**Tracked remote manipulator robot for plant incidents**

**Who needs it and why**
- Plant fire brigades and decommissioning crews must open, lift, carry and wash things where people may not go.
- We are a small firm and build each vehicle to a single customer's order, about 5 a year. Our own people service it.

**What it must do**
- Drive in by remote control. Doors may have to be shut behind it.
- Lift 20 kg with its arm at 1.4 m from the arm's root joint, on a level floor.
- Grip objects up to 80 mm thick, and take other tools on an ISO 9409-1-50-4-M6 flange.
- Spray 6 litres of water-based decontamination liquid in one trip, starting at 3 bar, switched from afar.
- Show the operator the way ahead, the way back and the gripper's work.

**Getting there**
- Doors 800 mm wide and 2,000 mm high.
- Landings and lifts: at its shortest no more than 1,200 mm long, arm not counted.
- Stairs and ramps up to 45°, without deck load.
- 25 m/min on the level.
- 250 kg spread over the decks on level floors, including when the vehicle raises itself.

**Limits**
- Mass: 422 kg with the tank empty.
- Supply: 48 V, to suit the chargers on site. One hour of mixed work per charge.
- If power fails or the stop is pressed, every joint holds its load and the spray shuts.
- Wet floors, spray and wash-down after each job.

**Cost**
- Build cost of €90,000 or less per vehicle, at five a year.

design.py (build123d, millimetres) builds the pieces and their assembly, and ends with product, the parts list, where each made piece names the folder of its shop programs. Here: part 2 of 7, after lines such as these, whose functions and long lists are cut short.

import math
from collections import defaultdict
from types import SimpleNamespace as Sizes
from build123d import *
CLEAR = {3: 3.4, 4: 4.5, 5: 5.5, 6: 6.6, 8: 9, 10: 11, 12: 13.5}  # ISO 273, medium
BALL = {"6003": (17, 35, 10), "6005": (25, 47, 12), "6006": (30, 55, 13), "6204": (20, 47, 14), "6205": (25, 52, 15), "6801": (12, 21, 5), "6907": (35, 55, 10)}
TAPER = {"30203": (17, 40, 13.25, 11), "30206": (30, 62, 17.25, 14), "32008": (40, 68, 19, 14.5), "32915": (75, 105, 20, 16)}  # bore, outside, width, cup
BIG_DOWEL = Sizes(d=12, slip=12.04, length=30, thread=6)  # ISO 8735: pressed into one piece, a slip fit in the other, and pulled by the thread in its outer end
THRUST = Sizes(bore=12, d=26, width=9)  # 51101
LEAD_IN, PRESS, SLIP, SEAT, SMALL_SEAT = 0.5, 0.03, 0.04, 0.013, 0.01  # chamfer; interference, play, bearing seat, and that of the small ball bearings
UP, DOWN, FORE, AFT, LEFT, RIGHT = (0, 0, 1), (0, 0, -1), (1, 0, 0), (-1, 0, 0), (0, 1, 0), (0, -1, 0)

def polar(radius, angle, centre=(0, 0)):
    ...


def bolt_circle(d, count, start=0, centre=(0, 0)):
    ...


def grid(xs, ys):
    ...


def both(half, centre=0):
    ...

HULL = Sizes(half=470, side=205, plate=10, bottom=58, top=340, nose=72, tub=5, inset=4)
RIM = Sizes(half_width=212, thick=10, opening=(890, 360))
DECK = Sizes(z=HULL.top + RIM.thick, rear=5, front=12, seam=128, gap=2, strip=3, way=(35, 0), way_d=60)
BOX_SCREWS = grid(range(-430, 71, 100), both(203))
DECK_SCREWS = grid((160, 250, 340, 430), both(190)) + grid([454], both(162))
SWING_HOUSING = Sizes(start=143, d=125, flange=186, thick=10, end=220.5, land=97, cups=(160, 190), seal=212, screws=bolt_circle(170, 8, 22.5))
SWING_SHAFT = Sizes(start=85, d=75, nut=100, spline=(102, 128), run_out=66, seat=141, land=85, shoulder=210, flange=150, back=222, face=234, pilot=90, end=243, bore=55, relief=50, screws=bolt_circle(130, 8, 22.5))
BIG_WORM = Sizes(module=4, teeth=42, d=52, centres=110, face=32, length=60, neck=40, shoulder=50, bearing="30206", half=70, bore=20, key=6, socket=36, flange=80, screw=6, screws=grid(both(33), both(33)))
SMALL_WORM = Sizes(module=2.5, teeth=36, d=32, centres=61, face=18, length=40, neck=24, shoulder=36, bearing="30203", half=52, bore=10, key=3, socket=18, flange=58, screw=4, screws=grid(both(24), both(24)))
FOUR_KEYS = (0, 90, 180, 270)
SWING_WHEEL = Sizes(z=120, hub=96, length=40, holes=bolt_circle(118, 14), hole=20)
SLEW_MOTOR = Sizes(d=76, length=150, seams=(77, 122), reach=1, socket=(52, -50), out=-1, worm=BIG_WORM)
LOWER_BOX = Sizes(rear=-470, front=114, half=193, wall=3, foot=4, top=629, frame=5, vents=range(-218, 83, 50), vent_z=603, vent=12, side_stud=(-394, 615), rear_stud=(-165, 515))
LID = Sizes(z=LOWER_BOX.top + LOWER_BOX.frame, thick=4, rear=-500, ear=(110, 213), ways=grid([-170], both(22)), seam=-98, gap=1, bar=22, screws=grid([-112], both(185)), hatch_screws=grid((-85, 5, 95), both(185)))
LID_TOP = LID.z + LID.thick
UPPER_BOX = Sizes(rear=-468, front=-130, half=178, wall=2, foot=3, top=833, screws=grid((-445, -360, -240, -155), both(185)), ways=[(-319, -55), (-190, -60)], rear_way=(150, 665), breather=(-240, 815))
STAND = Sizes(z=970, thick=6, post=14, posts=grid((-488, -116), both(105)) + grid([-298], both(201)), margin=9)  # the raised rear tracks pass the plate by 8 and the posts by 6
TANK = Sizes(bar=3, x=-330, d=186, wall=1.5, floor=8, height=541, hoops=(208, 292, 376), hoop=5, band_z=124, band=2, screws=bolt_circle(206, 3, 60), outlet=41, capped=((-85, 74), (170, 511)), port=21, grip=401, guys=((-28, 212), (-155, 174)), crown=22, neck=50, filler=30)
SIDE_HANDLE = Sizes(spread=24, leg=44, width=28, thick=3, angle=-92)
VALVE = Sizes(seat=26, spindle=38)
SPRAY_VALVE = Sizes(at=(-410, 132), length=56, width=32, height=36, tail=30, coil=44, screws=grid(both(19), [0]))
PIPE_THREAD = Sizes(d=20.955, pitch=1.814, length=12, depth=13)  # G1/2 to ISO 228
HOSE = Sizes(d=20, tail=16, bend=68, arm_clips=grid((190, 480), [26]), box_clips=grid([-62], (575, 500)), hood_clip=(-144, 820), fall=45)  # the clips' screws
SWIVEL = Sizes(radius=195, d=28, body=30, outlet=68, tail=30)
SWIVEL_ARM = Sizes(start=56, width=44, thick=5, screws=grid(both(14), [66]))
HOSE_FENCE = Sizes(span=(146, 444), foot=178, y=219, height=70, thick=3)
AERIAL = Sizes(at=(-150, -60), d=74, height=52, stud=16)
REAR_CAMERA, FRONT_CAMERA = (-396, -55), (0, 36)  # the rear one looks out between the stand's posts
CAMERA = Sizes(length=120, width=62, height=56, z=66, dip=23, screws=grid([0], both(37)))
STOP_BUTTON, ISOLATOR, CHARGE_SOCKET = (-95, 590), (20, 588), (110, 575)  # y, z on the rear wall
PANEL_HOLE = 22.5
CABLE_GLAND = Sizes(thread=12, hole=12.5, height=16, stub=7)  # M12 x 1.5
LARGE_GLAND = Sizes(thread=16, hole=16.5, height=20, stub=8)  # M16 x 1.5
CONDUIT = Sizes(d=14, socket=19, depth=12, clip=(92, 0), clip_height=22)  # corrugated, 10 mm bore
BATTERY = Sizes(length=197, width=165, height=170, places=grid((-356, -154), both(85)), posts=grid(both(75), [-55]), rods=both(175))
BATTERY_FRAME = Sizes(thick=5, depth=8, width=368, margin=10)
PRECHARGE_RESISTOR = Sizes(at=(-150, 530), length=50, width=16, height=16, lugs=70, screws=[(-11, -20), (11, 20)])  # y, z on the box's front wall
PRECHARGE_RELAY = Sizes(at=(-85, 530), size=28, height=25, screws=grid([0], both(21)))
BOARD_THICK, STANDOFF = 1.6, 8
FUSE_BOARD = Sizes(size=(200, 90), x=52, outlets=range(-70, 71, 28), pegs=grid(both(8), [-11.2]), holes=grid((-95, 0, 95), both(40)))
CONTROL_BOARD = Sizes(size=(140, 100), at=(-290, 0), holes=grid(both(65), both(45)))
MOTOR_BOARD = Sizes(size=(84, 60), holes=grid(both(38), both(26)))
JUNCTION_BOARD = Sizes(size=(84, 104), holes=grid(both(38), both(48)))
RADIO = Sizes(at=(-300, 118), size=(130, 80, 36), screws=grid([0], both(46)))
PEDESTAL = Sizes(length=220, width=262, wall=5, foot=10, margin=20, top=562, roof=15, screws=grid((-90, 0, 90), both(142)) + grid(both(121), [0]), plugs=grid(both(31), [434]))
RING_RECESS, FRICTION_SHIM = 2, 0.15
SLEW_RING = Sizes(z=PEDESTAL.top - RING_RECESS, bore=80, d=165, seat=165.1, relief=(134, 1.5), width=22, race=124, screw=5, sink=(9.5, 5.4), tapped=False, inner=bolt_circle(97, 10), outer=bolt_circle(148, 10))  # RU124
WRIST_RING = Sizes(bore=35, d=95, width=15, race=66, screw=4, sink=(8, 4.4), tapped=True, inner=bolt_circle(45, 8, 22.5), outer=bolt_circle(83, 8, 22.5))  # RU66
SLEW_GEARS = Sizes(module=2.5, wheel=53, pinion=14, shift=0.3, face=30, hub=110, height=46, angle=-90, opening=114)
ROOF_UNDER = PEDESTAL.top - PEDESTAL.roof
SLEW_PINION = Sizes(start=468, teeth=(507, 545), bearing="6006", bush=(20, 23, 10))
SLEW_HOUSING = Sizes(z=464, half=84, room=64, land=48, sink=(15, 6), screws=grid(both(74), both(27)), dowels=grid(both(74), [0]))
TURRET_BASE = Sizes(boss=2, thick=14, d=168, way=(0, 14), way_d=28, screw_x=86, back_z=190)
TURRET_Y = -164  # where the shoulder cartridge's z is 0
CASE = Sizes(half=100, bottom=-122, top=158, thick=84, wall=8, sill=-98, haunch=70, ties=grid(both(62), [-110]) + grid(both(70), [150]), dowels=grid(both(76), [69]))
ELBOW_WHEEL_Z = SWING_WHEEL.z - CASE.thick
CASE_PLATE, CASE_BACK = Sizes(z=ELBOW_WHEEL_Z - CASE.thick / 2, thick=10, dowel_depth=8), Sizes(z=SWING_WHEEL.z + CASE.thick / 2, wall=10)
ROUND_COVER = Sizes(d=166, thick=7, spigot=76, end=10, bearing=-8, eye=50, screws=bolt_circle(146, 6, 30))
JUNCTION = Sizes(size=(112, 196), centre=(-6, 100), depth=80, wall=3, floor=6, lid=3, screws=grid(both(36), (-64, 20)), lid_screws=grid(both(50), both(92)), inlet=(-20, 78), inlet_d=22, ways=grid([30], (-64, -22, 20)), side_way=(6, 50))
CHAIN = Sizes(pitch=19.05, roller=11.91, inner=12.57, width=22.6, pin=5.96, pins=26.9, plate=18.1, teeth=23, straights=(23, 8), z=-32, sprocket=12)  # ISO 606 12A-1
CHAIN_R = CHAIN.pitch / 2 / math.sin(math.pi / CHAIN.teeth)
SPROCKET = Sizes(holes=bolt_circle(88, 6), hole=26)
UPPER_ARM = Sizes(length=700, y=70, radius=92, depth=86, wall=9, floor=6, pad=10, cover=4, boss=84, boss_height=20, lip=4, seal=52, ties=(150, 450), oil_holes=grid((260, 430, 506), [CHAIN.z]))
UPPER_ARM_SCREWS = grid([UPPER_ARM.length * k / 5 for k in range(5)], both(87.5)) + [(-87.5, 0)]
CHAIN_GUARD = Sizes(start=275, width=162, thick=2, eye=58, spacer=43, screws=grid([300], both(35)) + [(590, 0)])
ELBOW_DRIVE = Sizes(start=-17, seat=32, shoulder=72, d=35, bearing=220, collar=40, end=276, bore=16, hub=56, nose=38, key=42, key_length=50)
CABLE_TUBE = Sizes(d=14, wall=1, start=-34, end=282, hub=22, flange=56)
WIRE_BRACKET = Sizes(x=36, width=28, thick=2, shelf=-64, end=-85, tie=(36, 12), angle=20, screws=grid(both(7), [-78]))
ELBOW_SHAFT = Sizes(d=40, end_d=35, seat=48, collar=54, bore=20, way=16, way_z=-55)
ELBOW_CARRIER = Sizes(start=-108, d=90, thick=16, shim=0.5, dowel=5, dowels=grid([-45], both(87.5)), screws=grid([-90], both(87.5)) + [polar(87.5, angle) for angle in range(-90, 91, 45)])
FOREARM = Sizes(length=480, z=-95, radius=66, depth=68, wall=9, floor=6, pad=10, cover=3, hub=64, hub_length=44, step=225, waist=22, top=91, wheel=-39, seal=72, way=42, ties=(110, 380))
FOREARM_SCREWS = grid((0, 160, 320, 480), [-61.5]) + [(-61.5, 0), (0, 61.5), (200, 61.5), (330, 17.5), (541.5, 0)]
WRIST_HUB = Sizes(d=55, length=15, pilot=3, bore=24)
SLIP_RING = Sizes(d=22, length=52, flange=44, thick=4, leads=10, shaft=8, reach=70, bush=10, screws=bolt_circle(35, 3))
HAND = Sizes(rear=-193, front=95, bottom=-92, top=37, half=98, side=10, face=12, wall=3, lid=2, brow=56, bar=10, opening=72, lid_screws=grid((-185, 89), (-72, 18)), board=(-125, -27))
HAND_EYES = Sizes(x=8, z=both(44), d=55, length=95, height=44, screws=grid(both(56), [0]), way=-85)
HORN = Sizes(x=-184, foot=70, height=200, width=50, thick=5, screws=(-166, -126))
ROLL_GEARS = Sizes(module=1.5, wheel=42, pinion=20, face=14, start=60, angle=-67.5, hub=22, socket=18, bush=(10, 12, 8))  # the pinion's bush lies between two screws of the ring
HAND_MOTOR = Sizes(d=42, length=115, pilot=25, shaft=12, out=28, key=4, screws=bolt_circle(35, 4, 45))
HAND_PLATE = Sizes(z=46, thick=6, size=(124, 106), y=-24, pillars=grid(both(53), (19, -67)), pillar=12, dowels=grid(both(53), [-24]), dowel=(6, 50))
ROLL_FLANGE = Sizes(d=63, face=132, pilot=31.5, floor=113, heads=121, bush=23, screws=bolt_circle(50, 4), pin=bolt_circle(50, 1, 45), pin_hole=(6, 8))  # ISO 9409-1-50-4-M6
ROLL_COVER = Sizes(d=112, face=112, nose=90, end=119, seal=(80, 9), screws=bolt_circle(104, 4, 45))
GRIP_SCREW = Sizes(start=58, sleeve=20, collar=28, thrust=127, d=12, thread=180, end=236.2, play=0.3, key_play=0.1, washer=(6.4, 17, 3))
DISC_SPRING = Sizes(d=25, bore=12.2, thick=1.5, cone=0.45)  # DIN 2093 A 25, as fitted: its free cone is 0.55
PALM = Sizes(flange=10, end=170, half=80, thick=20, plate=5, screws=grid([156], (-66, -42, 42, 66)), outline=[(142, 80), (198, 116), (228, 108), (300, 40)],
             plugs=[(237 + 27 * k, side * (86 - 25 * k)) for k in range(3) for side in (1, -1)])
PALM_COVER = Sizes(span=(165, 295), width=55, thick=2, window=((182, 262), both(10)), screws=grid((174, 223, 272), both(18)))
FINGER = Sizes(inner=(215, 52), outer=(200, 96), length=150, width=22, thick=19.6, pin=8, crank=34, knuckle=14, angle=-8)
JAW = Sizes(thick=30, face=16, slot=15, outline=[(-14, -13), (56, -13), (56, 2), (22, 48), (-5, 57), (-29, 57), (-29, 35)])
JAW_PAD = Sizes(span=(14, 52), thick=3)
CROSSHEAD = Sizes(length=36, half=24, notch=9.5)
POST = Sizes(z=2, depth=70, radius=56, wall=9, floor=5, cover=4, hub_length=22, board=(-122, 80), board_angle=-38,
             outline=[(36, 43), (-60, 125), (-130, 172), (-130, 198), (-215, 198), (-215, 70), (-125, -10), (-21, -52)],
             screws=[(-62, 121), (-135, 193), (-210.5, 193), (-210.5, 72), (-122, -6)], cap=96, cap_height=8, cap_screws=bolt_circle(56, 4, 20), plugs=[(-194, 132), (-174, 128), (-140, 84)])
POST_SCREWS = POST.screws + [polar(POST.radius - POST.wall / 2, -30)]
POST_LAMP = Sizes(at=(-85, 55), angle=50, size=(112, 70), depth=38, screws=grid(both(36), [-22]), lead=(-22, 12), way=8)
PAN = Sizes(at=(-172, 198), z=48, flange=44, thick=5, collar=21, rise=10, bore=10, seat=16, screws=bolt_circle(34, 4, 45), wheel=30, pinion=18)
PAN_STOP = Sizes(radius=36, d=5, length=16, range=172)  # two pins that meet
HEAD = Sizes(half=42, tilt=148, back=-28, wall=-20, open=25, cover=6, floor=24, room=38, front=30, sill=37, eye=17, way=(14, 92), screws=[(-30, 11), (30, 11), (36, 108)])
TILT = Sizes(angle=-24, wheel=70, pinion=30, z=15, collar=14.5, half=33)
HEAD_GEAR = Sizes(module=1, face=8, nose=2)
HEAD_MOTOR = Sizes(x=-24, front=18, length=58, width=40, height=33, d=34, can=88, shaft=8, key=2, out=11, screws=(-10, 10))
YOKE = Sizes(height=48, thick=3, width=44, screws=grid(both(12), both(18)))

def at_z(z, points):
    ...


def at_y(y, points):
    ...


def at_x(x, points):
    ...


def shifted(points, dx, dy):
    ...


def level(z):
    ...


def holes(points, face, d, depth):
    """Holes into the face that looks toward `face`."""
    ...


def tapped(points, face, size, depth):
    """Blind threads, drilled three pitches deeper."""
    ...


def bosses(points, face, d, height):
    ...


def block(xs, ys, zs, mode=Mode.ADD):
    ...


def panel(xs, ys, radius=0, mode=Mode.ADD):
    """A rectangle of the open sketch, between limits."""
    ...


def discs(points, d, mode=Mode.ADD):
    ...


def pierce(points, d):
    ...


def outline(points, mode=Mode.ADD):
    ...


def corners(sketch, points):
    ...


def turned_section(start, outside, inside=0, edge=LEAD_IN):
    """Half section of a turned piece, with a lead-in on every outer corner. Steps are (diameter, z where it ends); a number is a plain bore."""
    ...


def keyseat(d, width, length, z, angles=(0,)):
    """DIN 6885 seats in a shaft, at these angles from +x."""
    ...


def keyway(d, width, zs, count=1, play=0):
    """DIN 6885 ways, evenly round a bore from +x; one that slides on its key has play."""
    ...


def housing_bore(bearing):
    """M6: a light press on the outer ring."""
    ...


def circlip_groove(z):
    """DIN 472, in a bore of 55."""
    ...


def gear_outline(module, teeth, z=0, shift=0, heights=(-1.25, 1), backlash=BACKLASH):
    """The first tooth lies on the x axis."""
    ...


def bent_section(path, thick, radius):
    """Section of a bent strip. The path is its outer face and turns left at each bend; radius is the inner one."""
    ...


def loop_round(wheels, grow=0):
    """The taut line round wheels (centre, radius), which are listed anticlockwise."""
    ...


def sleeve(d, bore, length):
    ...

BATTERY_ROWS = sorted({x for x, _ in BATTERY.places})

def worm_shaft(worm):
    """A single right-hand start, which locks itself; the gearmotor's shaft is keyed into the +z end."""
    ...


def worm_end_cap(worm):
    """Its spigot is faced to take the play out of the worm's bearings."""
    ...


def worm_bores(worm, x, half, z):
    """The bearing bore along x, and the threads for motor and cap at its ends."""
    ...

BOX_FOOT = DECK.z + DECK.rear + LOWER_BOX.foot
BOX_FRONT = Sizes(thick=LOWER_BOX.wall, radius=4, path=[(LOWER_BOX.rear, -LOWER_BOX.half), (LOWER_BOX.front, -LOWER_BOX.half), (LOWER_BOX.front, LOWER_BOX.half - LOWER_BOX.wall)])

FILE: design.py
BOX_REAR = Sizes(thick=LOWER_BOX.wall, radius=4, path=[(LOWER_BOX.front, LOWER_BOX.half), (LOWER_BOX.rear, LOWER_BOX.half), (LOWER_BOX.rear, LOWER_BOX.wall - LOWER_BOX.half)])
HOOD = Sizes(thick=UPPER_BOX.wall, radius=3, path=[(UPPER_BOX.half, LID_TOP + UPPER_BOX.foot), (UPPER_BOX.half, UPPER_BOX.top), (-UPPER_BOX.half, UPPER_BOX.top), (-UPPER_BOX.half, LID_TOP + UPPER_BOX.foot)])
PRECHARGE_SCREWS = [(s.at[0] - x, s.at[1] + y) for s in (PRECHARGE_RESISTOR, PRECHARGE_RELAY) for x, y in s.screws]


def make_box_front_wall():
    s = LOWER_BOX
    with BuildPart() as wall:
        extrude(bent_section(BOX_FRONT.path, s.wall, BOX_FRONT.radius), amount=s.top - BOX_FOOT)
        holes(at_y(-s.half, grid(s.vents, [s.vent_z - BOX_FOOT])), RIGHT, s.vent, s.wall)
        holes(at_y(-s.half, shifted([s.side_stud], 0, -BOX_FOOT)), RIGHT, CLEAR[5], s.wall)
        holes(at_x(s.front, shifted(PRECHARGE_SCREWS, 0, -BOX_FOOT)), FORE, 4, s.wall)
    return wall.part


def make_box_rear_wall():
    s = LOWER_BOX
    with BuildPart() as wall:
        extrude(bent_section(BOX_REAR.path, s.wall, BOX_REAR.radius), amount=s.top - BOX_FOOT)
        holes(at_y(s.half, grid(s.vents, [s.vent_z - BOX_FOOT])), LEFT, s.vent, s.wall)
        holes(at_y(s.half, shifted(HOSE.box_clips, 0, -BOX_FOOT)), LEFT, CLEAR[5], s.wall)
        holes(at_x(s.rear, shifted([s.rear_stud], 0, -BOX_FOOT)), AFT, CLEAR[5], s.wall)
        holes(at_x(s.rear, shifted([STOP_BUTTON, ISOLATOR, CHARGE_SOCKET], 0, -BOX_FOOT)), AFT, PANEL_HOLE, s.wall)  # IEC 60947-5-1, 22 mm
    return wall.part


def make_box_foot():
    s = LOWER_BOX
    with BuildPart() as foot:
        with BuildSketch():
            panel((s.rear - 6, DECK.seam), both(RIM.half_width), 5)
            panel((s.rear + s.wall + 1, s.front - s.wall - 1), both(s.half - s.wall - 3), 4, Mode.SUBTRACT)
            pierce(BOX_SCREWS, CLEAR[5])
        extrude(amount=s.foot)
    return foot.part


def make_box_frame():
    s = LOWER_BOX
    with BuildPart() as frame:
        with BuildSketch():
            panel((s.rear, s.front), both(s.half), 2)
            for span in ((s.rear + 14, LID.seam - LID.bar / 2), (LID.seam + LID.bar / 2, s.front - 14)):
                panel(span, both(s.half - 20), 10, Mode.SUBTRACT)
            pierce(LID.screws + LID.hatch_screws + UPPER_BOX.screws, 4)
        extrude(amount=s.frame)
    return frame.part


def make_box_lid():
    with BuildPart() as lid:
        with BuildSketch():
            panel((LID.rear, LID.seam - LID.gap / 2), both(LOWER_BOX.half + 2), 6)
            panel(both(LID.ear[0] / 2, STAND.posts[-1][0]), both(LID.ear[1]), 8)
            pierce(LID.screws + UPPER_BOX.screws, CLEAR[4])
            pierce(STAND.posts, CLEAR[6])
            pierce(LID.ways, LARGE_GLAND.hole)  # the glands keep the batteries' gas out of the hood
            pierce(shifted(CONTROL_BOARD.holes, *CONTROL_BOARD.at), 3)
            pierce(shifted(RADIO.screws, *RADIO.at), 4)
        extrude(amount=LID.thick)
    return lid.part


def make_fuse_hatch():
    """Opens the box over the fuses and contactors; hood and stand stay on."""
    with BuildPart() as hatch:
        with BuildSketch():
            panel((LID.seam + LID.gap / 2, LOWER_BOX.front + 2), both(LOWER_BOX.half + 2), 6)
            pierce(LID.hatch_screws, CLEAR[4])
        extrude(amount=LID.thick)
    return hatch.part


def make_battery_frame():
    s = BATTERY_FRAME
    ends = BATTERY_ROWS[0] - BATTERY.length / 2 - 0.5, BATTERY_ROWS[1] + BATTERY.length / 2 + 0.5
    with BuildPart() as frame:
        with BuildSketch():
            panel((ends[0] - s.margin, ends[1] + s.margin), both(s.width / 2), 5)
            with Locations(*BATTERY.places):
                RectangleRounded(BATTERY.length + 0.6, BATTERY.width + 0.6, 5, mode=Mode.SUBTRACT)
            pierce(grid(BATTERY_ROWS, BATTERY.rods), 6)
        extrude(amount=s.depth)
    return frame.part


def make_battery_strap():
    with BuildPart() as strap:
        with BuildSketch():
            RectangleRounded(30, BATTERY_FRAME.width, 5)
            pierce(grid([0], BATTERY.rods), CLEAR[6])
        extrude(amount=BATTERY_FRAME.thick)
    return strap.part


def make_hood():
    """Its z is the vehicle's x."""
    s = UPPER_BOX
    with BuildPart() as hood:
        extrude(bent_section(HOOD.path, s.wall, HOOD.radius).moved(Pos(0, 0, s.rear)), amount=s.front - s.rear)
        holes([(y, s.top, x) for x, y in s.ways], LEFT, CABLE_GLAND.hole, s.wall)
        holes([(s.half, *s.breather[::-1])], FORE, CABLE_GLAND.hole, s.wall)
        holes([(s.half, *HOSE.hood_clip[::-1])], FORE, CLEAR[5], s.wall)
        holes([(y, s.top, x) for x, y in shifted(CAMERA.screws, *REAR_CAMERA)], LEFT, CLEAR[5], s.wall)
    return hood.part


def make_hood_end(rear=False):
    s = UPPER_BOX
    with BuildPart() as end:
        with BuildSketch() as shape:
            panel(both(s.half - s.wall), (LID_TOP + s.foot, s.top - s.wall))
            fillet(shape.vertices().group_by(Axis.Y)[-1], HOOD.radius)
            if rear:
                pierce([s.rear_way], CABLE_GLAND.hole)
        extrude(amount=s.wall)
    return end.part


def make_hood_rear_end():
    return make_hood_end(rear=True)


def make_hood_foot():
    s = UPPER_BOX
    with BuildPart() as foot:
        with BuildSketch():
            panel((s.rear - 4, s.front + 4), both(LOWER_BOX.half), 4)
            panel((s.rear + 8, s.front - 8), both(s.half - 6), 4, Mode.SUBTRACT)
            pierce(s.screws, CLEAR[4])
        extrude(amount=s.foot)
    return foot.part


def make_stand_post():
    length = STAND.z - LID_TOP
    with BuildPart() as post:
        bosses([(0, 0, 0)], UP, STAND.post, length)
        tapped([(0, 0, length)], UP, 6, 14)
        tapped([(0, 0, 0)], DOWN, 6, 14)
    return post.part


def make_stand_plate():
    posts = sorted(STAND.posts, key=lambda p: math.atan2(p[1], p[0] - TANK.x))
    with BuildPart() as plate:
        with BuildSketch():
            add(Face(loop_round([(p, STAND.margin) for p in posts])))
            pierce(STAND.posts, CLEAR[6])
            pierce(shifted(TANK.screws, TANK.x, 0), 5)
            pierce([AERIAL.at], AERIAL.stud + 0.5)
            pierce(shifted(SPRAY_VALVE.screws, *SPRAY_VALVE.at), CLEAR[4])
            pierce([polar(reach, angle, (TANK.x, 0)) for angle, reach in TANK.guys], 8.5)  # the guys are knotted under these
        extrude(amount=STAND.thick)
    return plate.part


TANK_PORTS = [(180, TANK.outlet), *TANK.capped]


def make_tank_shell():
    s = TANK
    with BuildPart() as shell:
        with BuildSketch():
            Circle(s.d / 2)
            Circle(s.d / 2 - s.wall, mode=Mode.SUBTRACT)
        extrude(amount=s.height)
        for angle, z in TANK_PORTS:
            holes([(*polar(s.d / 2, angle), z)], (*polar(1, angle), 0), s.port, 6)
    return shell.part


def make_tank_floor():
    with BuildPart() as floor:
        with BuildSketch():
            Circle(TANK.d / 2 + 3)
            discs(TANK.screws, 22)
            pierce(TANK.screws, CLEAR[5])
        extrude(amount=TANK.floor)
    return floor.part


def make_tank_crown():
    s, r = TANK, TANK.d / 2
    rim, lip = [(r + 3, 0), (r + 3, 8)], (s.neck / 2, s.crown)
    with BuildPart() as crown:
        with BuildSketch(Plane.XZ) as section:
            outline([(r - s.wall - 0.1, -6), (r - s.wall - 0.1, 0), *rim, (s.neck / 2, s.crown - 6), lip, (s.filler / 2, s.crown), (s.filler / 2, s.crown - 14), (r - 5, 0), (r - 5, -6)])
            chamfer(corners(section, [*rim, lip]), LEAD_IN)
        revolve(axis=Axis.Z)  # the filler is M30 x 1.5
    return crown.part


def make_tank_hoop(wire=TANK.hoop):
    with BuildPart() as hoop:
        with BuildSketch(Plane.XZ):
            discs([((TANK.d + wire) / 2, 0)], wire)
        revolve(axis=Axis.Z, revolution_arc=359)
    return hoop.part


def make_tank_band():
    return make_tank_hoop(TANK.band)


def make_tank_outlet():
    with BuildPart() as outlet:
        revolve(turned_section(-6, [(TANK.port - 0.2, 0), (26, 22), (17, VALVE.seat), (PIPE_THREAD.d, VALVE.seat + PIPE_THREAD.length)], 12), Axis.Z)
    return outlet.part


HANDLE_STRIP = Sizes(thick=SIDE_HANDLE.thick, radius=6, path=[polar(TANK.d / 2 + out * SIDE_HANDLE.leg, 90 + side * SIDE_HANDLE.spread) for out, side in ((0, -1), (1, -1), (1, 1), (0, 1))])


def make_side_handle():
    """Its legs stand square on the tank."""
    with BuildPart() as handle:
        extrude(bent_section(HANDLE_STRIP.path, HANDLE_STRIP.thick, HANDLE_STRIP.radius), amount=SIDE_HANDLE.width / 2, both=True)
    return handle.part


FENCE_SCREWS = [(x, y) for x, y in DECK_SCREWS if y > HOSE_FENCE.foot]
FENCE_STRIP = Sizes(thick=HOSE_FENCE.thick, radius=4, path=[(HOSE_FENCE.foot, 0), (HOSE_FENCE.y, 0), (HOSE_FENCE.y, HOSE_FENCE.height)])


def make_hose_fence():
    """Keeps the hose's loop out of the track's lane; its z is the vehicle's x."""
    s = HOSE_FENCE
    with BuildPart() as fence:
        extrude(bent_section(FENCE_STRIP.path, s.thick, FENCE_STRIP.radius).moved(Pos(0, 0, s.span[0])), amount=s.span[1] - s.span[0])
        holes([(y, 0, x) for x, y in FENCE_SCREWS], RIGHT, CLEAR[8], s.thick)
    return fence.part


def make_swivel_arm():
    """Carries the hose's swivel round the pedestal, under the turret's motors."""
    s = SWIVEL_ARM
    with BuildPart() as arm:
        with BuildSketch():
            panel(both(s.width / 2), (s.start, SWIVEL.radius + 17), 10)
            pierce(s.screws, CLEAR[6])
            pierce([(0, SWIVEL.radius)], PANEL_HOLE)
        extrude(amount=s.thick)
    return arm.part


def bare_board(s, pegs=()):
    with BuildPart() as board:
        with BuildSketch():
            Rectangle(*s.size)
            pierce(s.holes, 3.2)
            if pegs:
                pierce(pegs, 3)
        extrude(amount=BOARD_THICK)
    return board.part


def make_fuse_board():
    """The drive motors' two sockets stand on pegs."""
    return bare_board(FUSE_BOARD, [p for x in FUSE_BOARD.outlets[1::3] for p in shifted(FUSE_BOARD.pegs, x, 0)])


def make_control_board():
    return bare_board(CONTROL_BOARD)


def make_junction_board():
    return bare_board(JUNCTION_BOARD)


def make_motor_board():
    return bare_board(MOTOR_BOARD)


# ---- Pedestal and turret

PEDESTAL_FOOT = DECK.z + DECK.front
PEDESTAL_WALL = Sizes(thick=PEDESTAL.wall, radius=8, path=[(-PEDESTAL.length / 2, -PEDESTAL.width / 2), (PEDESTAL.length / 2, -PEDESTAL.width / 2), (PEDESTAL.length / 2, PEDESTAL.width / 2 - PEDESTAL.wall)])
PINION_AT = polar(SLEW_GEARS.module * (SLEW_GEARS.wheel + SLEW_GEARS.pinion) / 2, SLEW_GEARS.angle)
CASE_SCREWS = grid(both(TURRET_BASE.screw_x), [TURRET_Y + z for z in (ELBOW_WHEEL_Z, SWING_WHEEL.z, TURRET_BASE.back_z)])


def make_pedestal_foot():
    s = PEDESTAL
    with BuildPart() as foot:
        with BuildSketch():
            RectangleRounded(s.length + 2 * s.margin + 6, s.width + 2 * s.margin + 6, 12)
            RectangleRounded(s.length - 12, s.width - 12, 8, mode=Mode.SUBTRACT)
            pierce(s.screws, CLEAR[8])
        extrude(amount=s.foot)
    return foot.part


def make_pedestal_wall():
    s = PEDESTAL
    with BuildPart() as wall:
        extrude(bent_section(PEDESTAL_WALL.path, s.wall, PEDESTAL_WALL.radius), amount=ROOF_UNDER - s.foot - PEDESTAL_FOOT)
        holes(at_y(-s.width / 2, shifted(s.plugs, 0, -s.foot - PEDESTAL_FOOT)), RIGHT, 6, s.wall)  # threads for a tool holder, blanked by screws
    return wall.part


def make_pedestal_roof():
    """The slewing ring's seat is milled after welding. Only the outer ring lies on it: the roof is relieved under the seal and the inner ring."""
    s, (_, bush, depth) = PEDESTAL, SLEW_PINION.bush
    with BuildPart() as roof:
        with BuildSketch():
            RectangleRounded(s.length + 10, s.width + 10, 10)
            pierce([(0, 0)], SLEW_GEARS.opening)
            pierce(SLEW_RING.outer, SLEW_RING.screw)
            pierce(shifted(SLEW_HOUSING.screws, *PINION_AT), 8)
            pierce(shifted(SLEW_HOUSING.dowels, *PINION_AT), BIG_DOWEL.d)
        extrude(amount=-s.roof)
        holes([(0, 0, 0)], UP, SLEW_RING.seat, RING_RECESS)
        holes([(0, 0, -RING_RECESS)], UP, *SLEW_RING.relief)
        holes([(*PINION_AT, -s.roof)], DOWN, bush - PRESS, depth)
    return roof.part


def make_slew_housing():
    """Holds the gearmotor and the pinion's lower bearing in one line; its two legs are dowelled to the roof."""
    s, w, floor = SLEW_HOUSING, SLEW_MOTOR.worm, SLEW_PINION.teeth[0]
    with BuildPart() as housing:
        block(both(s.half), both(w.flange / 2), (s.z, ROOF_UNDER))
        block(both(s.room), both(w.flange), (floor, ROOF_UNDER), Mode.SUBTRACT)
        holes([(0, 0, floor)], UP, s.land, floor - s.z)
        holes([(0, 0, floor)], UP, housing_bore(SLEW_PINION.bearing), BALL[SLEW_PINION.bearing][2])
        holes([(0, 0, s.z)], DOWN, TAPER[w.bearing][1], 4)
        tapped(at_z(s.z, w.screws), DOWN, w.screw, 14)
        holes(at_z(s.z, s.screws), DOWN, CLEAR[8], ROOF_UNDER - s.z)
        holes(at_z(s.z, s.screws), DOWN, *s.sink)
        holes(at_z(ROOF_UNDER, s.dowels), UP, BIG_DOWEL.slip, BIG_DOWEL.length - PEDESTAL.roof + 3)
    return housing.part


def make_slew_gear():
    s = SLEW_GEARS
    with BuildPart() as gear:
        extrude(gear_outline(s.module, s.wheel, shift=-s.shift), amount=s.face)
        revolve(turned_section(1, [(s.hub, s.height - FRICTION_SHIM), (SLEW_RING.bore - SLIP, s.height + 3)]), Axis.Z)
        Hole(SLEW_RING.bore / 2 - 4)
        holes(at_z(s.height, SLEW_RING.inner), UP, CLEAR[5], s.height)
    return gear.part


def keyed_pinion(s, teeth, bore, key):
    """The key takes the torque; retaining compound keeps it on the motor's shaft."""
    with BuildPart() as pinion:
        extrude(gear_outline(s.module, teeth), amount=s.face)
        Hole((bore + SLIP) / 2)
        keyway(bore, key, (0, s.face))
    return pinion.part


def make_slew_pinion():
    """Cut on its own shaft, which has a bearing on each side of the teeth: the gearmotor gives it torque only."""
    s, g, w = SLEW_PINION, SLEW_GEARS, SLEW_MOTOR.worm
    (journal, _, length), end = s.bush, s.teeth[1]
    with BuildPart() as pinion:
        extrude(gear_outline(g.module, g.pinion, s.teeth[0], g.shift), amount=end - s.teeth[0])
        revolve(turned_section(s.start, [(BALL[s.bearing][0] + SEAT, end), (journal - SLIP, ROOF_UNDER + length - 0.5)]), Axis.Z)
        holes([(0, 0, s.start)], DOWN, w.bore + 0.1, w.socket + 4)
        keyway(w.bore, w.key, (s.start, s.start + w.socket))
    return pinion.part


def make_turret_base():
    s = TURRET_BASE
    top = s.boss + s.thick
    with BuildPart() as base:
        with BuildSketch(level(s.boss)) as shape:
            panel(both(CASE.half), (TURRET_Y + CASE_PLATE.z - CASE_PLATE.thick, TURRET_Y + HULL.side))
            Circle(s.d / 2)
            fillet(corners(shape, grid(both(73), [TURRET_Y + HULL.side])), 12)
            pierce(CASE_SCREWS, CLEAR[8])
            pierce(SWIVEL_ARM.screws, 6)
        extrude(amount=s.thick)
        bosses([(0, 0, s.boss)], DOWN, SLEW_GEARS.hub, s.boss - FRICTION_SHIM)
        bosses([(0, 0, s.boss)], DOWN, SLEW_RING.bore - SLIP, s.boss + 3)
        holes(at_z(top, SLEW_RING.inner), UP, 5, top)
        holes(at_z(top, [s.way]), UP, s.way_d, top + 3)
    return base.part


def case_outline(z):
    with BuildSketch(level(z)) as shape:
        panel(both(CASE.half), (CASE.bottom, CASE.top), 3)
    return shape.sketch


def case_hollow(z):
    s, w = CASE, BIG_WORM
    room, throat, roof = s.half - s.wall, w.shoulder - 2, w.centres + 34
    half = [(room, s.sill), (room, 40), (throat, s.haunch + 8), (throat, roof)]
    with BuildSketch(level(z)) as hollow:
        outline(half + [(-x, y) for x, y in half[::-1]])
        fillet(hollow.vertices(), 15)
    return hollow.sketch


def make_gear_case():
    """One for the shoulder's worm set, one for the elbow's. Two dowels in each face set the centres and take the worm's thrust."""
    s, w = CASE, BIG_WORM
    with BuildPart() as case:
        extrude(case_outline(0), amount=s.thick / 2, both=True)
        holes(at_z(s.thick / 2, s.ties), UP, CLEAR[8], s.thick)
        holes(at_z(s.thick / 2, s.dowels), UP, BIG_DOWEL.slip, BIG_DOWEL.length / 2 + 3)
        holes(at_z(-s.thick / 2, s.dowels), DOWN, BIG_DOWEL.d, BIG_DOWEL.length - CASE_PLATE.dowel_depth + 4)
        extrude(case_hollow(0), amount=s.thick / 2, both=True, mode=Mode.SUBTRACT)
        worm_bores(w, 0, s.half, 0)
        tapped(at_y(s.bottom, grid(both(TURRET_BASE.screw_x), [0])), RIGHT, 8, 18)
        holes(at_x(s.half, [(JUNCTION.centre[0] + y, 0) for y in {y for y, _ in JUNCTION.screws}]), FORE, 5, s.wall)
        tapped(at_y(s.top, CAMERA.screws), LEFT, 5, 8)
    return case.part


def make_case_back():
    s = CASE_BACK
    floor = HULL.side - s.wall
    with BuildPart() as back:
        extrude(case_outline(s.z), amount=HULL.side - s.z)
        with BuildSketch(level(s.z)):
            add(case_hollow(0))
            panel(both(TURRET_BASE.way_d / 2), (CASE.bottom, 0))  # the wires come up here from the slew bore
        extrude(amount=floor - s.z, mode=Mode.SUBTRACT)
        holes([(0, 0, HULL.side)], UP, SWING_HOUSING.d, s.wall)
        holes(at_z(HULL.side, SWING_HOUSING.screws), UP, 6, s.wall)
        tapped(at_z(s.z, CASE.ties), DOWN, 8, 25)
        holes(at_z(s.z, CASE.dowels), DOWN, BIG_DOWEL.d, BIG_DOWEL.length / 2 + 3)
        holes(at_x(CASE.half, shifted([JUNCTION.inlet], *JUNCTION.centre)), FORE, JUNCTION.inlet_d, CASE.wall)
        tapped(at_y(CASE.bottom, grid(both(TURRET_BASE.screw_x), [TURRET_BASE.back_z])), RIGHT, 8, 18)
    return back.part


def make_case_plate():
    with BuildPart() as plate:
        extrude(case_outline(0), amount=-CASE_PLATE.thick)
        holes(at_z(0, CASE.ties), UP, CLEAR[8], CASE_PLATE.thick)
        holes(at_z(0, CASE.dowels), UP, BIG_DOWEL.slip, CASE_PLATE.dowel_depth)
        holes([(0, 0, 0)], UP, ROUND_COVER.spigot, CASE_PLATE.thick)
        holes(at_z(0, ROUND_COVER.screws + [CONDUIT.clip]), UP, 5, CASE_PLATE.thick)
    return plate.part


COVER_FACE = CASE_PLATE.z - CASE_PLATE.thick - ROUND_COVER.thick


def make_round_cover():
    s, (_, cup, width) = ROUND_COVER, BALL["6006"]
    bores = [(120, COVER_FACE + 1), (104, COVER_FACE + 2), (s.eye, s.bearing), (cup - SEAT, s.end)]
    with BuildPart() as cover:
        revolve(turned_section(COVER_FACE, [(s.d, COVER_FACE + s.thick), (s.spigot - SLIP, s.end)], bores), Axis.Z)
        circlip_groove(s.bearing + width)
        holes(at_z(COVER_FACE, s.screws), DOWN, CLEAR[5], s.thick)
    return cover.part


def make_tube_holder():
    s, seat = CABLE_TUBE, COVER_FACE + 2
    with BuildPart() as holder:
        revolve(turned_section(s.start, [(s.hub, seat - 3), (s.flange, seat), (ROUND_COVER.eye + 2 * PRESS, seat + 3.5)], s.d + 0.1), Axis.Z)
    return holder.part


def make_cable_tube():
    """Stands still inside the elbow's drive shaft and keeps the wires off it."""
    s = CABLE_TUBE
    with BuildPart() as tube:
        bosses([(0, 0, s.start)], UP, s.d, s.end - s.start)
        Hole(s.d / 2 - s.wall)
    return tube.part


def make_junction_box():
    s = JUNCTION
    inside = s.size[0] - 2 * s.wall, s.size[1] - 2 * s.wall
    with BuildPart() as box:
        with BuildSketch():
            RectangleRounded(*s.size, 5)
        extrude(amount=s.depth)
        with BuildSketch(level(s.floor)):
            RectangleRounded(*inside, 21)
        extrude(amount=s.depth, mode=Mode.SUBTRACT)
        holes(at_z(s.floor, s.screws), UP, CLEAR[5], s.floor)
        holes(at_z(s.floor, JUNCTION_BOARD.holes), UP, 3, s.floor)
        holes(at_z(s.floor, [s.inlet]), UP, s.inlet_d, s.floor)
        holes(at_y(-s.size[1] / 2, [s.side_way]), RIGHT, CABLE_GLAND.hole, s.wall)
        tapped(at_z(s.depth, s.lid_screws), UP, 4, 9)
    return box.part


def make_junction_lid():
    with BuildPart() as lid:
        with BuildSketch():
            RectangleRounded(*JUNCTION.size, 5)
            pierce(JUNCTION.lid_screws, CLEAR[4])
            pierce(JUNCTION.ways, CABLE_GLAND.hole)
        extrude(amount=JUNCTION.lid)
    return lid.part


def make_worm_spacer():
    cup = TAPER[BIG_WORM.bearing][1]
    return sleeve(cup - 0.1, cup - 8, CASE.half - BIG_WORM.half)


def make_wheel_spacer():
    return sleeve(ELBOW_DRIVE.nose - 1, BALL["6006"][0] + 0.2, 7)


def make_elbow_drive_shaft():
    s, nut, d = ELBOW_DRIVE, ROUND_COVER.bearing, BALL["6006"][0]
    sprocket = SWING_SHAFT.face - CHAIN.z + CHAIN.sprocket / 2
    steps = [(d, nut - 1), (d - 2.4, nut + 2), (d + SEAT, nut + 21), (s.seat - SLIP / 2, s.shoulder), (s.d + SEAT, s.bearing + 2 * BALL["6907"][2]), (s.collar, SWING_SHAFT.end + 3),
             (ELBOW_SHAFT.seat - 0.2, sprocket), (ELBOW_SHAFT.collar, s.end)]  # M30 x 1.5 and its relief come first
    with BuildPart() as shaft:
        revolve(turned_section(s.start, steps, s.bore), Axis.Z)
        keyseat(s.seat, 8, s.key_length, s.key, FOUR_KEYS)
    return shaft.part


# ---- Upper arm and forearm

def make_sprocket():
    seat, tip = CHAIN.roller / 2 + 0.15, CHAIN_R + 3
    with BuildPart() as sprocket:
        with BuildSketch():
            Circle(tip)
            with PolarLocations(CHAIN_R, CHAIN.teeth):
                Circle(seat, mode=Mode.SUBTRACT)
                outline([polar(seat, 115), polar(seat, -115), polar(10, -25, polar(seat, -115)), polar(10, 25, polar(seat, 115))], Mode.SUBTRACT)
            pierce([(0, 0)], ELBOW_SHAFT.seat)
            pierce(SPROCKET.holes, SPROCKET.hole)
        extrude(amount=CHAIN.sprocket / 2, both=True)
    return sprocket.part

def make_upper_arm():
    s = UPPER_ARM
    with BuildPart() as arm:
        with BuildSketch():
            SlotCenterPoint((s.length / 2, 0), (s.length, 0), 2 * s.radius)
        extrude(amount=-s.depth)
        with BuildSketch(level(-s.pad)):
            SlotCenterPoint((s.length / 2, 0), (s.length, 0), 2 * (s.radius - s.wall))
        extrude(amount=-s.depth, mode=Mode.SUBTRACT)
        with BuildSketch(level(-s.floor)):  # the floor is thinner between the joints
            panel((110, s.length - 90), both(s.radius - s.wall), 15)
        extrude(amount=-s.pad, mode=Mode.SUBTRACT)
        bosses([(s.length, 0, 0)], DOWN, s.boss, s.boss_height)
        holes([(s.length, 0, -s.boss_height)], DOWN, housing_bore("32008"), s.boss_height - s.lip)
        holes([(s.length, 0, 0)], UP, s.seal, s.lip)
        holes([(0, 0, 0)], UP, SWING_SHAFT.pilot, s.pad)
        holes(at_z(0, SWING_SHAFT.screws), UP, CLEAR[10], s.pad)
        holes(at_z(0, CHAIN_GUARD.screws), UP, 6, s.floor)
        holes(at_y(s.radius, s.oil_holes), LEFT, 6, s.wall)  # the chain is oiled through these
        holes(at_y(s.radius, shifted(WIRE_BRACKET.screws, WIRE_BRACKET.x, 0)), LEFT, 4, s.wall)
        tapped(at_z(-s.depth, UPPER_ARM_SCREWS + shifted(ELBOW_CARRIER.screws, s.length, 0)), DOWN, 4, 10)
        holes(at_z(-s.depth, shifted(ELBOW_CARRIER.dowels, s.length, 0)), DOWN, ELBOW_CARRIER.dowel, 10)
    return arm.part


def make_upper_arm_cover():
    """Comes off by itself, for the chain and its turnbuckles."""
    s = UPPER_ARM
    with BuildPart() as cover:
        with BuildSketch():
            Circle(s.radius)
            panel((0, s.length + ELBOW_CARRIER.start - 0.5), both(s.radius))
            pierce(UPPER_ARM_SCREWS, CLEAR[4])
            pierce(HOSE.arm_clips, 5)
        extrude(amount=-s.cover)
    return cover.part


def make_elbow_carrier():
    s, arm = ELBOW_CARRIER, UPPER_ARM
    with BuildPart() as carrier:
        with BuildSketch():
            Circle(arm.radius)
            panel((s.start, 0), both(arm.radius))
            pierce(s.screws, CLEAR[4])
            pierce(s.dowels, s.dowel + SLIP)
            pierce([(0, 0)], arm.seal)
        extrude(amount=-arm.cover)
        bosses([(0, 0, 0)], UP, s.d, s.thick)
        holes([(0, 0, s.thick)], UP, housing_bore("32008"), s.thick)
    return carrier.part


def make_chain_guard():
    """The wires' loop for the elbow lies on it."""
    s = CHAIN_GUARD
    with BuildPart() as guard:
        with BuildSketch():
            panel((s.start, UPPER_ARM.length), both(s.width / 2))
            discs([(UPPER_ARM.length, 0)], s.width)
            pierce([(UPPER_ARM.length, 0)], s.eye)
            pierce(CHAIN_GUARD.screws, CLEAR[6])
        extrude(amount=-s.thick)
    return guard.part


BRACKET_WALL = UPPER_ARM.radius - UPPER_ARM.wall
WIRE_STRIP = Sizes(thick=WIRE_BRACKET.thick, radius=3, path=[(BRACKET_WALL, WIRE_BRACKET.end), (BRACKET_WALL, WIRE_BRACKET.shelf), (0, WIRE_BRACKET.shelf)])


def make_wire_bracket():
    """Holds the wires just past the tube's mouth, so that they leave it on its axis and twist along its length; its z runs along the arm."""
    s = WIRE_BRACKET
    with BuildPart() as bracket:
        extrude(bent_section(WIRE_STRIP.path, s.thick, WIRE_STRIP.radius), amount=s.width / 2, both=True)
        holes([(BRACKET_WALL, z, x) for x, z in s.screws], FORE, CLEAR[4], s.thick)
    return bracket.part


def make_guard_spacer():
    return sleeve(18, CLEAR[6], CHAIN_GUARD.spacer)


FOREARM_KEY, POST_KEY = Sizes(width=8, length=40, z=FOREARM.z - 21.5, angles=FOUR_KEYS), Sizes(width=10, length=18, z=POST.z + 10, angles=(0,))


def make_elbow_shaft():
    s, cone = ELBOW_SHAFT, TAPER["32008"][2]
    far, near, d = FOREARM.z - FOREARM.hub_length, POST.z + POST.hub_length, s.end_d
    steps = [(d, far - 2), (d - 2.4, far + 1), (d - SLIP / 2, FOREARM.z), (s.d + SEAT, cone + ELBOW_CARRIER.shim - UPPER_ARM.depth), (s.collar, CHAIN.z - CHAIN.sprocket / 2), (s.seat - 0.2, -UPPER_ARM.lip - cone),
             (s.d + SEAT, POST.z), (d - SLIP / 2, near - 1), (d - 2.4, near + 2), (d, near + 9)]  # M35 x 1.5 at both ends
    with BuildPart() as shaft:
        revolve(turned_section(far - 9, steps, s.bore), Axis.Z)
        for key in (FOREARM_KEY, POST_KEY):
            keyseat(d, key.width, key.length, key.z, key.angles)
        holes([(-s.collar / 2, 0, s.way_z)], AFT, s.way, s.collar / 2)  # the wires enter the bore here
    return shaft.part


def forearm_outline(z):
    s = FOREARM
    rear, front = both(SMALL_WORM.half, s.length)
    with BuildSketch(level(z)) as shape:
        SlotCenterPoint((s.length / 2, 0), (s.length, 0), 2 * s.radius)
        panel((rear, front), (0, s.top), 3)
        panel((s.step, rear), (s.waist, s.top + 20), 9, Mode.SUBTRACT)  # the wrist motor lies here
        panel((front, front + 40), (s.waist, s.top + 20), 9, Mode.SUBTRACT)  # and the worm's cap here
    return shape.sketch


def make_forearm():
    s, w = FOREARM, SMALL_WORM
    inner, throat = s.radius - s.wall, both(w.shoulder - 2, s.length)
    with BuildPart() as arm:
        extrude(forearm_outline(0), amount=-s.depth)
        with BuildSketch(level(-s.pad - RING_RECESS)):
            discs([(0, 0)], 2 * inner)
            discs([(s.length, 0)], WRIST_RING.d + 5)
            panel((-9, s.step - s.wall), both(inner), 9)
            panel((0, s.length - 15), (-inner, s.waist - s.wall), 9)
            panel(throat, (0, s.top - 8), 9)
            panel((s.step, s.length - 49), (s.waist - s.wall, s.top), mode=Mode.SUBTRACT)
        extrude(amount=-s.depth, mode=Mode.SUBTRACT)
        with BuildSketch(level(-s.floor)):  # the floor is thinner between the joints
            panel((70, s.length - 70), (-inner, s.waist - s.wall), 9)
        extrude(amount=-s.pad, mode=Mode.SUBTRACT)
        bosses([(0, 0, 0)], DOWN, s.hub, s.hub_length)
        holes([(0, 0, 0)], UP, ELBOW_SHAFT.end_d, s.hub_length)
        keyway(ELBOW_SHAFT.end_d, FOREARM_KEY.width, (0, -s.hub_length), len(FOREARM_KEY.angles))
        holes([(s.length, 0, 0)], UP, s.seal, s.pad)
        holes([(s.length, 0, -s.pad - RING_RECESS)], DOWN, WRIST_RING.d, RING_RECESS)
        holes(at_z(0, shifted(WRIST_RING.outer, s.length, 0)), UP, WRIST_RING.screw, s.pad)
        worm_bores(w, s.length, w.half, s.wheel)
        holes([(s.step, s.way, s.wheel)], FORE, CABLE_GLAND.thread, s.wall + 3)  # the wrist motor's leads
        tapped(at_z(-s.depth, FOREARM_SCREWS), DOWN, 4, 9)
    return arm.part


def make_forearm_cover():
    with BuildPart() as cover:
        extrude(forearm_outline(0), amount=-FOREARM.cover)
        holes(at_z(0, FOREARM_SCREWS + shifted(SLIP_RING.screws, FOREARM.length, 0)), UP, CLEAR[4], FOREARM.cover)
    return cover.part


def make_wrist_worm():
    return worm_shaft(SMALL_WORM)


def make_wrist_worm_cap():
    return worm_end_cap(SMALL_WORM)


def make_wrist_hub():
    s, pilot = WRIST_HUB, WRIST_RING.bore - SLIP
    with BuildPart() as hub:
        revolve(turned_section(-s.pilot, [(pilot, FRICTION_SHIM), (s.d, s.length - FRICTION_SHIM), (pilot, s.length + s.pilot)], s.bore), Axis.Z)
        holes(at_z(s.length, WRIST_RING.inner), UP, CLEAR[4], s.length)
    return hub.part


# ---- Hand and gripper

HAND_BACK = HAND.front - HAND.face
HAND_SHELL = Sizes(thick=HAND.wall, radius=4, path=[(HAND_BACK, HAND.top), (HAND.rear, HAND.top), (HAND.rear, HAND.bottom)])
HORN_STRIP = Sizes(thick=HORN.thick, radius=8, path=[(HORN.x, HAND.top + HORN.height), (HORN.x, HAND.top), (HORN.x + HORN.foot, HAND.top)])
ROLL_PINION = polar(ROLL_GEARS.module * (ROLL_GEARS.wheel + ROLL_GEARS.pinion) / 2, ROLL_GEARS.angle)
ROLL_SEAT = HAND.front - RING_RECESS
SPRING_SEAT = GRIP_SCREW.thrust - 2 * (2 * DISC_SPRING.thick + DISC_SPRING.cone)
ROLL_SCREWS = bolt_circle(2 * math.hypot(*WRIST_RING.outer[0]), len(WRIST_RING.outer))
EYE_SCREWS = [p for z in HAND_EYES.z for p in shifted(HAND_EYES.screws, HAND_EYES.x, z)]


def make_hand_side():
    s = HAND
    with BuildPart() as side:
        with BuildSketch() as shape:
            panel((s.rear + s.wall, HAND_BACK), (s.bottom + s.wall, s.top - s.wall))
            fillet(corners(shape, [(s.rear, s.top)]), HAND_SHELL.radius)
            pierce([(0, 0)], WRIST_RING.bore)
            pierce(WRIST_RING.inner, CLEAR[4])
            pierce(shifted(MOTOR_BOARD.holes, *s.board), 3)
        extrude(amount=s.side)
    return side.part


def make_hand_shell():
    s = HAND
    with BuildPart() as shell:
        extrude(bent_section(HAND_SHELL.path, s.wall, HAND_SHELL.radius), amount=s.half, both=True)
        holes(at_y(s.top, EYE_SCREWS + grid(HORN.screws, [HAND_EYES.z[1]])), LEFT, CLEAR[4], s.wall)
        holes(at_y(s.top, grid([HAND_EYES.way], HAND_EYES.z)), LEFT, CABLE_GLAND.hole, s.wall)
    return shell.part


def make_hand_floor():
    with BuildPart() as floor:
        block((HAND.rear + HAND.wall, HAND_BACK), both(HAND.half), (0, HAND.wall))
    return floor.part


def make_hand_face():
    """Its z is the roll axis; the seats of the bearing and of the pinion's bush are milled after welding."""
    s = HAND
    with BuildPart() as face:
        with BuildSketch():
            panel(both(s.half), (s.bottom, s.brow), 2)
            pierce([(0, 0)], s.opening)
            pierce(ROLL_SCREWS + ROLL_COVER.screws, WRIST_RING.screw)
            pierce(HAND_PLATE.pillars, 5)
            pierce(HAND_PLATE.dowels, HAND_PLATE.dowel[0])
            pierce([ROLL_PINION], ROLL_GEARS.bush[1] - PRESS)
        extrude(amount=s.face)
        holes([(0, 0, s.face)], UP, WRIST_RING.d, RING_RECESS)
        tapped([(-s.half, y, x - HAND_BACK) for x, y in s.lid_screws if x > 0], AFT, 4, 10)
    return face.part


def make_hand_lid_bar():
    with BuildPart() as bar:
        with BuildSketch():
            panel((HAND.rear + HAND.wall, HAND.rear + HAND.wall + HAND.bar + 2), (HAND.bottom + 10, HAND.top - 10), 1)
            pierce([p for p in HAND.lid_screws if p[0] < 0], 4)
        extrude(amount=-6)
    return bar.part


def make_hand_lid():
    s = HAND
    with BuildPart() as lid:
        with BuildSketch() as shape:
            panel((s.rear, s.front), (s.bottom, s.top))
            fillet(corners(shape, [(s.rear, s.top)]), HAND_SHELL.radius + s.wall)
            pierce(s.lid_screws, CLEAR[4])
        extrude(amount=s.lid)
    return lid.part


def make_hose_guard():
    with BuildPart() as horn:
        extrude(bent_section(HORN_STRIP.path, HORN.thick, HORN_STRIP.radius), amount=HORN.width / 2, both=True)
        holes(at_y(HAND.top, grid(HORN.screws, [0])), RIGHT, CLEAR[4], HORN.thick)
    return horn.part


def make_hand_motor_plate():
    s = HAND_PLATE
    with BuildPart() as plate:
        with BuildSketch():
            panel(both(s.size[0] / 2), both(s.size[1] / 2, s.y), 8)
            for centre in ((0, 0), ROLL_PINION):
                pierce([centre], HAND_MOTOR.pilot)
                pierce(shifted(HAND_MOTOR.screws, *centre), CLEAR[4])
            pierce(s.pillars, CLEAR[5])
            pierce(s.dowels, s.dowel[0])
        extrude(amount=s.thick)
    return plate.part


def make_hand_pillar():
    return sleeve(HAND_PLATE.pillar, CLEAR[5], HAND_BACK - HAND_PLATE.z - HAND_PLATE.thick)


def make_roll_gear():
    s = ROLL_GEARS
    seat = ROLL_SEAT - s.start
    with BuildPart() as gear:
        extrude(gear_outline(s.module, s.wheel), amount=s.face)
        revolve(turned_section(1, [(WRIST_HUB.d, seat), (WRIST_RING.bore - SLIP, seat + WRIST_HUB.pilot)]), Axis.Z)
        Hole(WRIST_HUB.bore / 2)
        holes(at_z(seat, WRIST_RING.inner), UP, CLEAR[4], seat)
    return gear.part


def make_roll_pinion():
    """Keyed on the gearmotor's shaft, with retaining compound. Its journal runs in a bush of the hand's face, so the teeth don't overhang the gearhead."""
    s = ROLL_GEARS
    (journal, _, length), wall = s.bush, HAND_BACK - s.start
    with BuildPart() as pinion:
        extrude(gear_outline(s.module, s.pinion), amount=s.face)
        revolve(turned_section(1, [(s.hub, wall - 1), (journal - SLIP, wall + length)]), Axis.Z)
        holes([(0, 0, 0)], DOWN, HAND_MOTOR.shaft + SLIP, s.socket)
        keyway(HAND_MOTOR.shaft, HAND_MOTOR.key, (0, s.face))
    return pinion.part


def make_roll_flange():
    s, seat = ROLL_FLANGE, ROLL_SEAT + WRIST_RING.width
    with BuildPart() as flange:
        revolve(turned_section(seat - WRIST_HUB.pilot, [(WRIST_RING.bore - SLIP, seat), (WRIST_HUB.d, seat + 2), (s.d, s.face)], [(s.bush, s.floor), (s.pilot, s.face)]), Axis.Z)
        holes(at_z(s.face, WRIST_RING.inner), UP, CLEAR[4], s.face - seat)
        holes(at_z(s.face, WRIST_RING.inner), UP, 7.5, s.face - s.heads)
        tapped(at_z(s.face, s.screws), UP, 6, 12)
        holes(at_z(s.face, s.pin), UP, *s.pin_hole)  # for a tool's locating pin
    return flange.part


def make_roll_cover():
    """Shuts the roll bearing in, and is centred on it; its seal runs on the roll flange."""
    s = ROLL_COVER
    with BuildPart() as cover:
        revolve(turned_section(HAND.front, [(s.d, s.face), (s.nose, s.end)], [(WRIST_RING.d + 0.1, ROLL_SEAT + WRIST_RING.width + 0.5), (s.seal[0], s.end)]), Axis.Z)
        holes(at_z(s.face, s.screws), UP, CLEAR[4], s.face - HAND.front)
    return cover.part


def make_grip_screw():
    """Floats on the motor's shaft. Its pull goes through the disc springs, and the washer on its end stops the jaws at 100."""
    s, socket = GRIP_SCREW, HAND_PLATE.z + HAND_MOTOR.out + 1
    steps = [(s.sleeve - SLIP, ROLL_FLANGE.floor + 1.6), (s.collar, SPRING_SEAT), (s.d, s.thread - 4), (s.d - 2.6, s.thread), (s.d, s.end)]
    with BuildPart() as screw:
        revolve(turned_section(s.start, steps, [(HAND_MOTOR.shaft + s.play, socket + 5), (0, s.end)]), Axis.Z)
        keyway(HAND_MOTOR.shaft, HAND_MOTOR.key, (s.start, socket), play=s.key_play)
        tapped([(0, 0, s.end)], UP, 6, 16)
    return screw.part


def make_palm():
    s, seat = PALM, ROLL_FLANGE.face
    with BuildPart() as palm:
        bosses([(0, 0, seat)], UP, ROLL_FLANGE.d, s.flange)
        bosses([(0, 0, seat)], DOWN, ROLL_FLANGE.pilot - SLIP, 3)
        block(both(s.thick / 2), both(s.half), (seat + s.flange, s.end))
        holes([(0, 0, seat - 3)], DOWN, THRUST.d, GRIP_SCREW.thrust + THRUST.width - seat + 3)
        holes([(0, 0, s.end)], UP, CLEAR[12], s.end - seat)
        holes(at_z(s.end, ROLL_FLANGE.screws), UP, CLEAR[6], s.end - seat)
        holes(at_z(s.end, ROLL_FLANGE.screws), UP, 11, s.end - seat - s.flange)
        holes([(s.thick / 2, y, z) for z, y in s.screws], FORE, 5, s.thick)
    return palm.part


def make_palm_plate():
    with BuildPart() as plate:
        with BuildSketch() as shape:
            outline(PALM.outline + [(x, -y) for x, y in PALM.outline[::-1]])
            fillet(shape.vertices(), 8)
            pierce(PALM.screws, CLEAR[5])
            pierce(PALM.plugs + PALM_COVER.screws, 4)  # the threads along the edges take tool adapters, and are blanked by screws
            panel(*PALM_COVER.window, 5, Mode.SUBTRACT)
            pierce([(x, side * y) for x, y in (FINGER.inner, FINGER.outer) for side in (1, -1)], FINGER.pin)
        extrude(amount=PALM.plate)
    return plate.part


def make_palm_cover():
    """Shuts the window through which the grip screw is greased."""
    s = PALM_COVER
    with BuildPart() as cover:
        with BuildSketch():
            panel(s.span, both(s.width / 2), 4)
            pierce(s.screws, CLEAR[4])
        extrude(amount=s.thick)
    return cover.part


def make_crosshead():
    s = CROSSHEAD
    with BuildPart() as nut:
        with BuildSketch():
            RectangleRounded(s.length, 2 * s.half, 2)
            for side in (1, -1):
                panel(both(FINGER.knuckle / 2), (side * s.notch, side * 2 * s.half), 3.5, Mode.SUBTRACT)
        extrude(amount=PALM.thick / 2 - 0.05, both=True)
        holes([(s.length / 2, 0, 0)], FORE, GRIP_SCREW.d, s.length)
    return nut.part


def make_crank_link():
    s = FINGER
    with BuildPart() as link:
        with BuildSketch() as shape:
            SlotCenterPoint((s.length / 2, 0), (s.length, 0), s.width)
            outline([(-9, 0), (-3.5, -s.crank), (3.5, -s.crank), (9, 0)])
            discs([(0, -s.crank)], s.knuckle - 0.1)
            fillet(corners(shape, [(-8, -8), (7, -11), (-4.5, -28.5), (4.5, -28.5)]), 3.5)
            pierce([(0, 0), (s.length, 0)], s.pin)
        extrude(amount=s.thick / 2, both=True)
    return link.part


def make_guide_link():
    s = FINGER
    with BuildPart() as link:
        with BuildSketch():
            SlotCenterPoint((s.length / 2, 0), (s.length, 0), s.width)
            pierce([(0, 0), (s.length, 0)], s.pin)
        extrude(amount=s.thick / 2, both=True)
    return link.part


JAW_PINS = [(0, 0), (FINGER.outer[0] - FINGER.inner[0], FINGER.outer[1] - FINGER.inner[1])]


def make_jaw():
    s = JAW
    with BuildPart() as jaw:
        with BuildSketch() as shape:
            outline(s.outline)
            fillet(shape.vertices(), 4.5)
            pierce(JAW_PINS, FINGER.pin)
        extrude(amount=s.thick / 2, both=True)
        block((-40, s.slot), (-30, 70), both(PALM.thick / 2), Mode.SUBTRACT)
    return jaw.part


def make_jaw_pad():
    with BuildPart() as pad:
        with BuildSketch():
            panel(JAW_PAD.span, both(JAW.thick / 2), 2)
        extrude(amount=JAW_PAD.thick)
    return pad.part


# ---- Camera post and head

POST_BOARD = Pos(*POST.board) * Rot(0, 0, POST.board_angle)
LAMP_SEAT = Pos(*POST_LAMP.at) * Rot(0, 0, POST_LAMP.angle)
TILT_PINION = (HEAD_MOTOR.x, HEAD.tilt - math.sqrt((HEAD_GEAR.module * (TILT.wheel + TILT.pinion) / 2) ** 2 - HEAD_MOTOR.x ** 2))
HEAD_MOTOR_SCREWS = [(HEAD_MOTOR.x + x, y) for x in HEAD_MOTOR.screws for y in (HEAD.sill + HEAD_MOTOR.height / 2, TILT_PINION[1])]
YOKE_STRIP = Sizes(thick=YOKE.thick, radius=4, path=[(TILT.half + YOKE.thick, -8), (TILT.half + YOKE.thick, YOKE.height + YOKE.thick), (-TILT.half - YOKE.thick, YOKE.height + YOKE.thick), (-TILT.half - YOKE.thick, -8)])
YOKE_SLOT = YOKE_STRIP.path[0][1], BALL["6801"][0] / 2  # from the leg's end to where it rests on the shaft


def post_outline(z=0, inset=0):
    with BuildSketch(level(z)) as shape:
        with BuildLine():
            Polyline(*POST.outline)
            ThreePointArc(POST.outline[-1], polar(POST.radius, -30), POST.outline[0])
        make_face()
        fillet(corners(shape, POST.outline[2:3]), 12)
        if inset:
            offset(amount=-inset)
            fillet(corners(shape, POST.outline[1:2] + POST.outline[3:7]), 8.5)
    return shape.sketch


def make_camera_post():
    """Deep enough to carry the head beside the upper arm's plane."""
    s = POST
    with BuildPart() as post:
        extrude(post_outline(), amount=s.depth)
        extrude(post_outline(s.floor, s.wall), amount=s.depth, mode=Mode.SUBTRACT)
        bosses([(0, 0, 0)], UP, 56, s.hub_length)
        holes([(0, 0, s.hub_length)], UP, ELBOW_SHAFT.end_d, s.hub_length)
        keyway(ELBOW_SHAFT.end_d, POST_KEY.width, (0, s.hub_length))
        holes([(POST_BOARD * Pos(x, y, s.floor)).position for x, y in MOTOR_BOARD.holes], UP, 3, s.floor)
        holes([(*PAN.at, PAN.z)], LEFT, 14, s.wall)
        holes(at_y(PAN.at[1], shifted(PAN.screws, PAN.at[0], PAN.z)), LEFT, 4, s.wall)
        holes([(PAN.at[0] - PAN_STOP.radius, PAN.at[1], PAN.z)], LEFT, PAN_STOP.d, PAN_STOP.length / 2)
        tapped(at_z(s.depth, POST_SCREWS), UP, 4, 9)
    return post.part


def make_post_cover():
    with BuildPart() as cover:
        extrude(post_outline(), amount=POST.cover)
        holes(at_z(0, POST_SCREWS), DOWN, CLEAR[4], POST.cover)
        holes(at_z(0, POST.cap_screws), DOWN, 4, POST.cover)
        holes(at_z(0, POST.plugs), DOWN, 6, POST.cover)  # threads for a probe's holder, blanked by screws
        holes([(0, 0, 0)], DOWN, 36, POST.cover)
        for points, d in ((POST_LAMP.screws, CLEAR[4]), ([POST_LAMP.lead], POST_LAMP.way)):
            holes([(LAMP_SEAT * Pos(*p)).position for p in points], DOWN, d, POST.cover)
    return cover.part
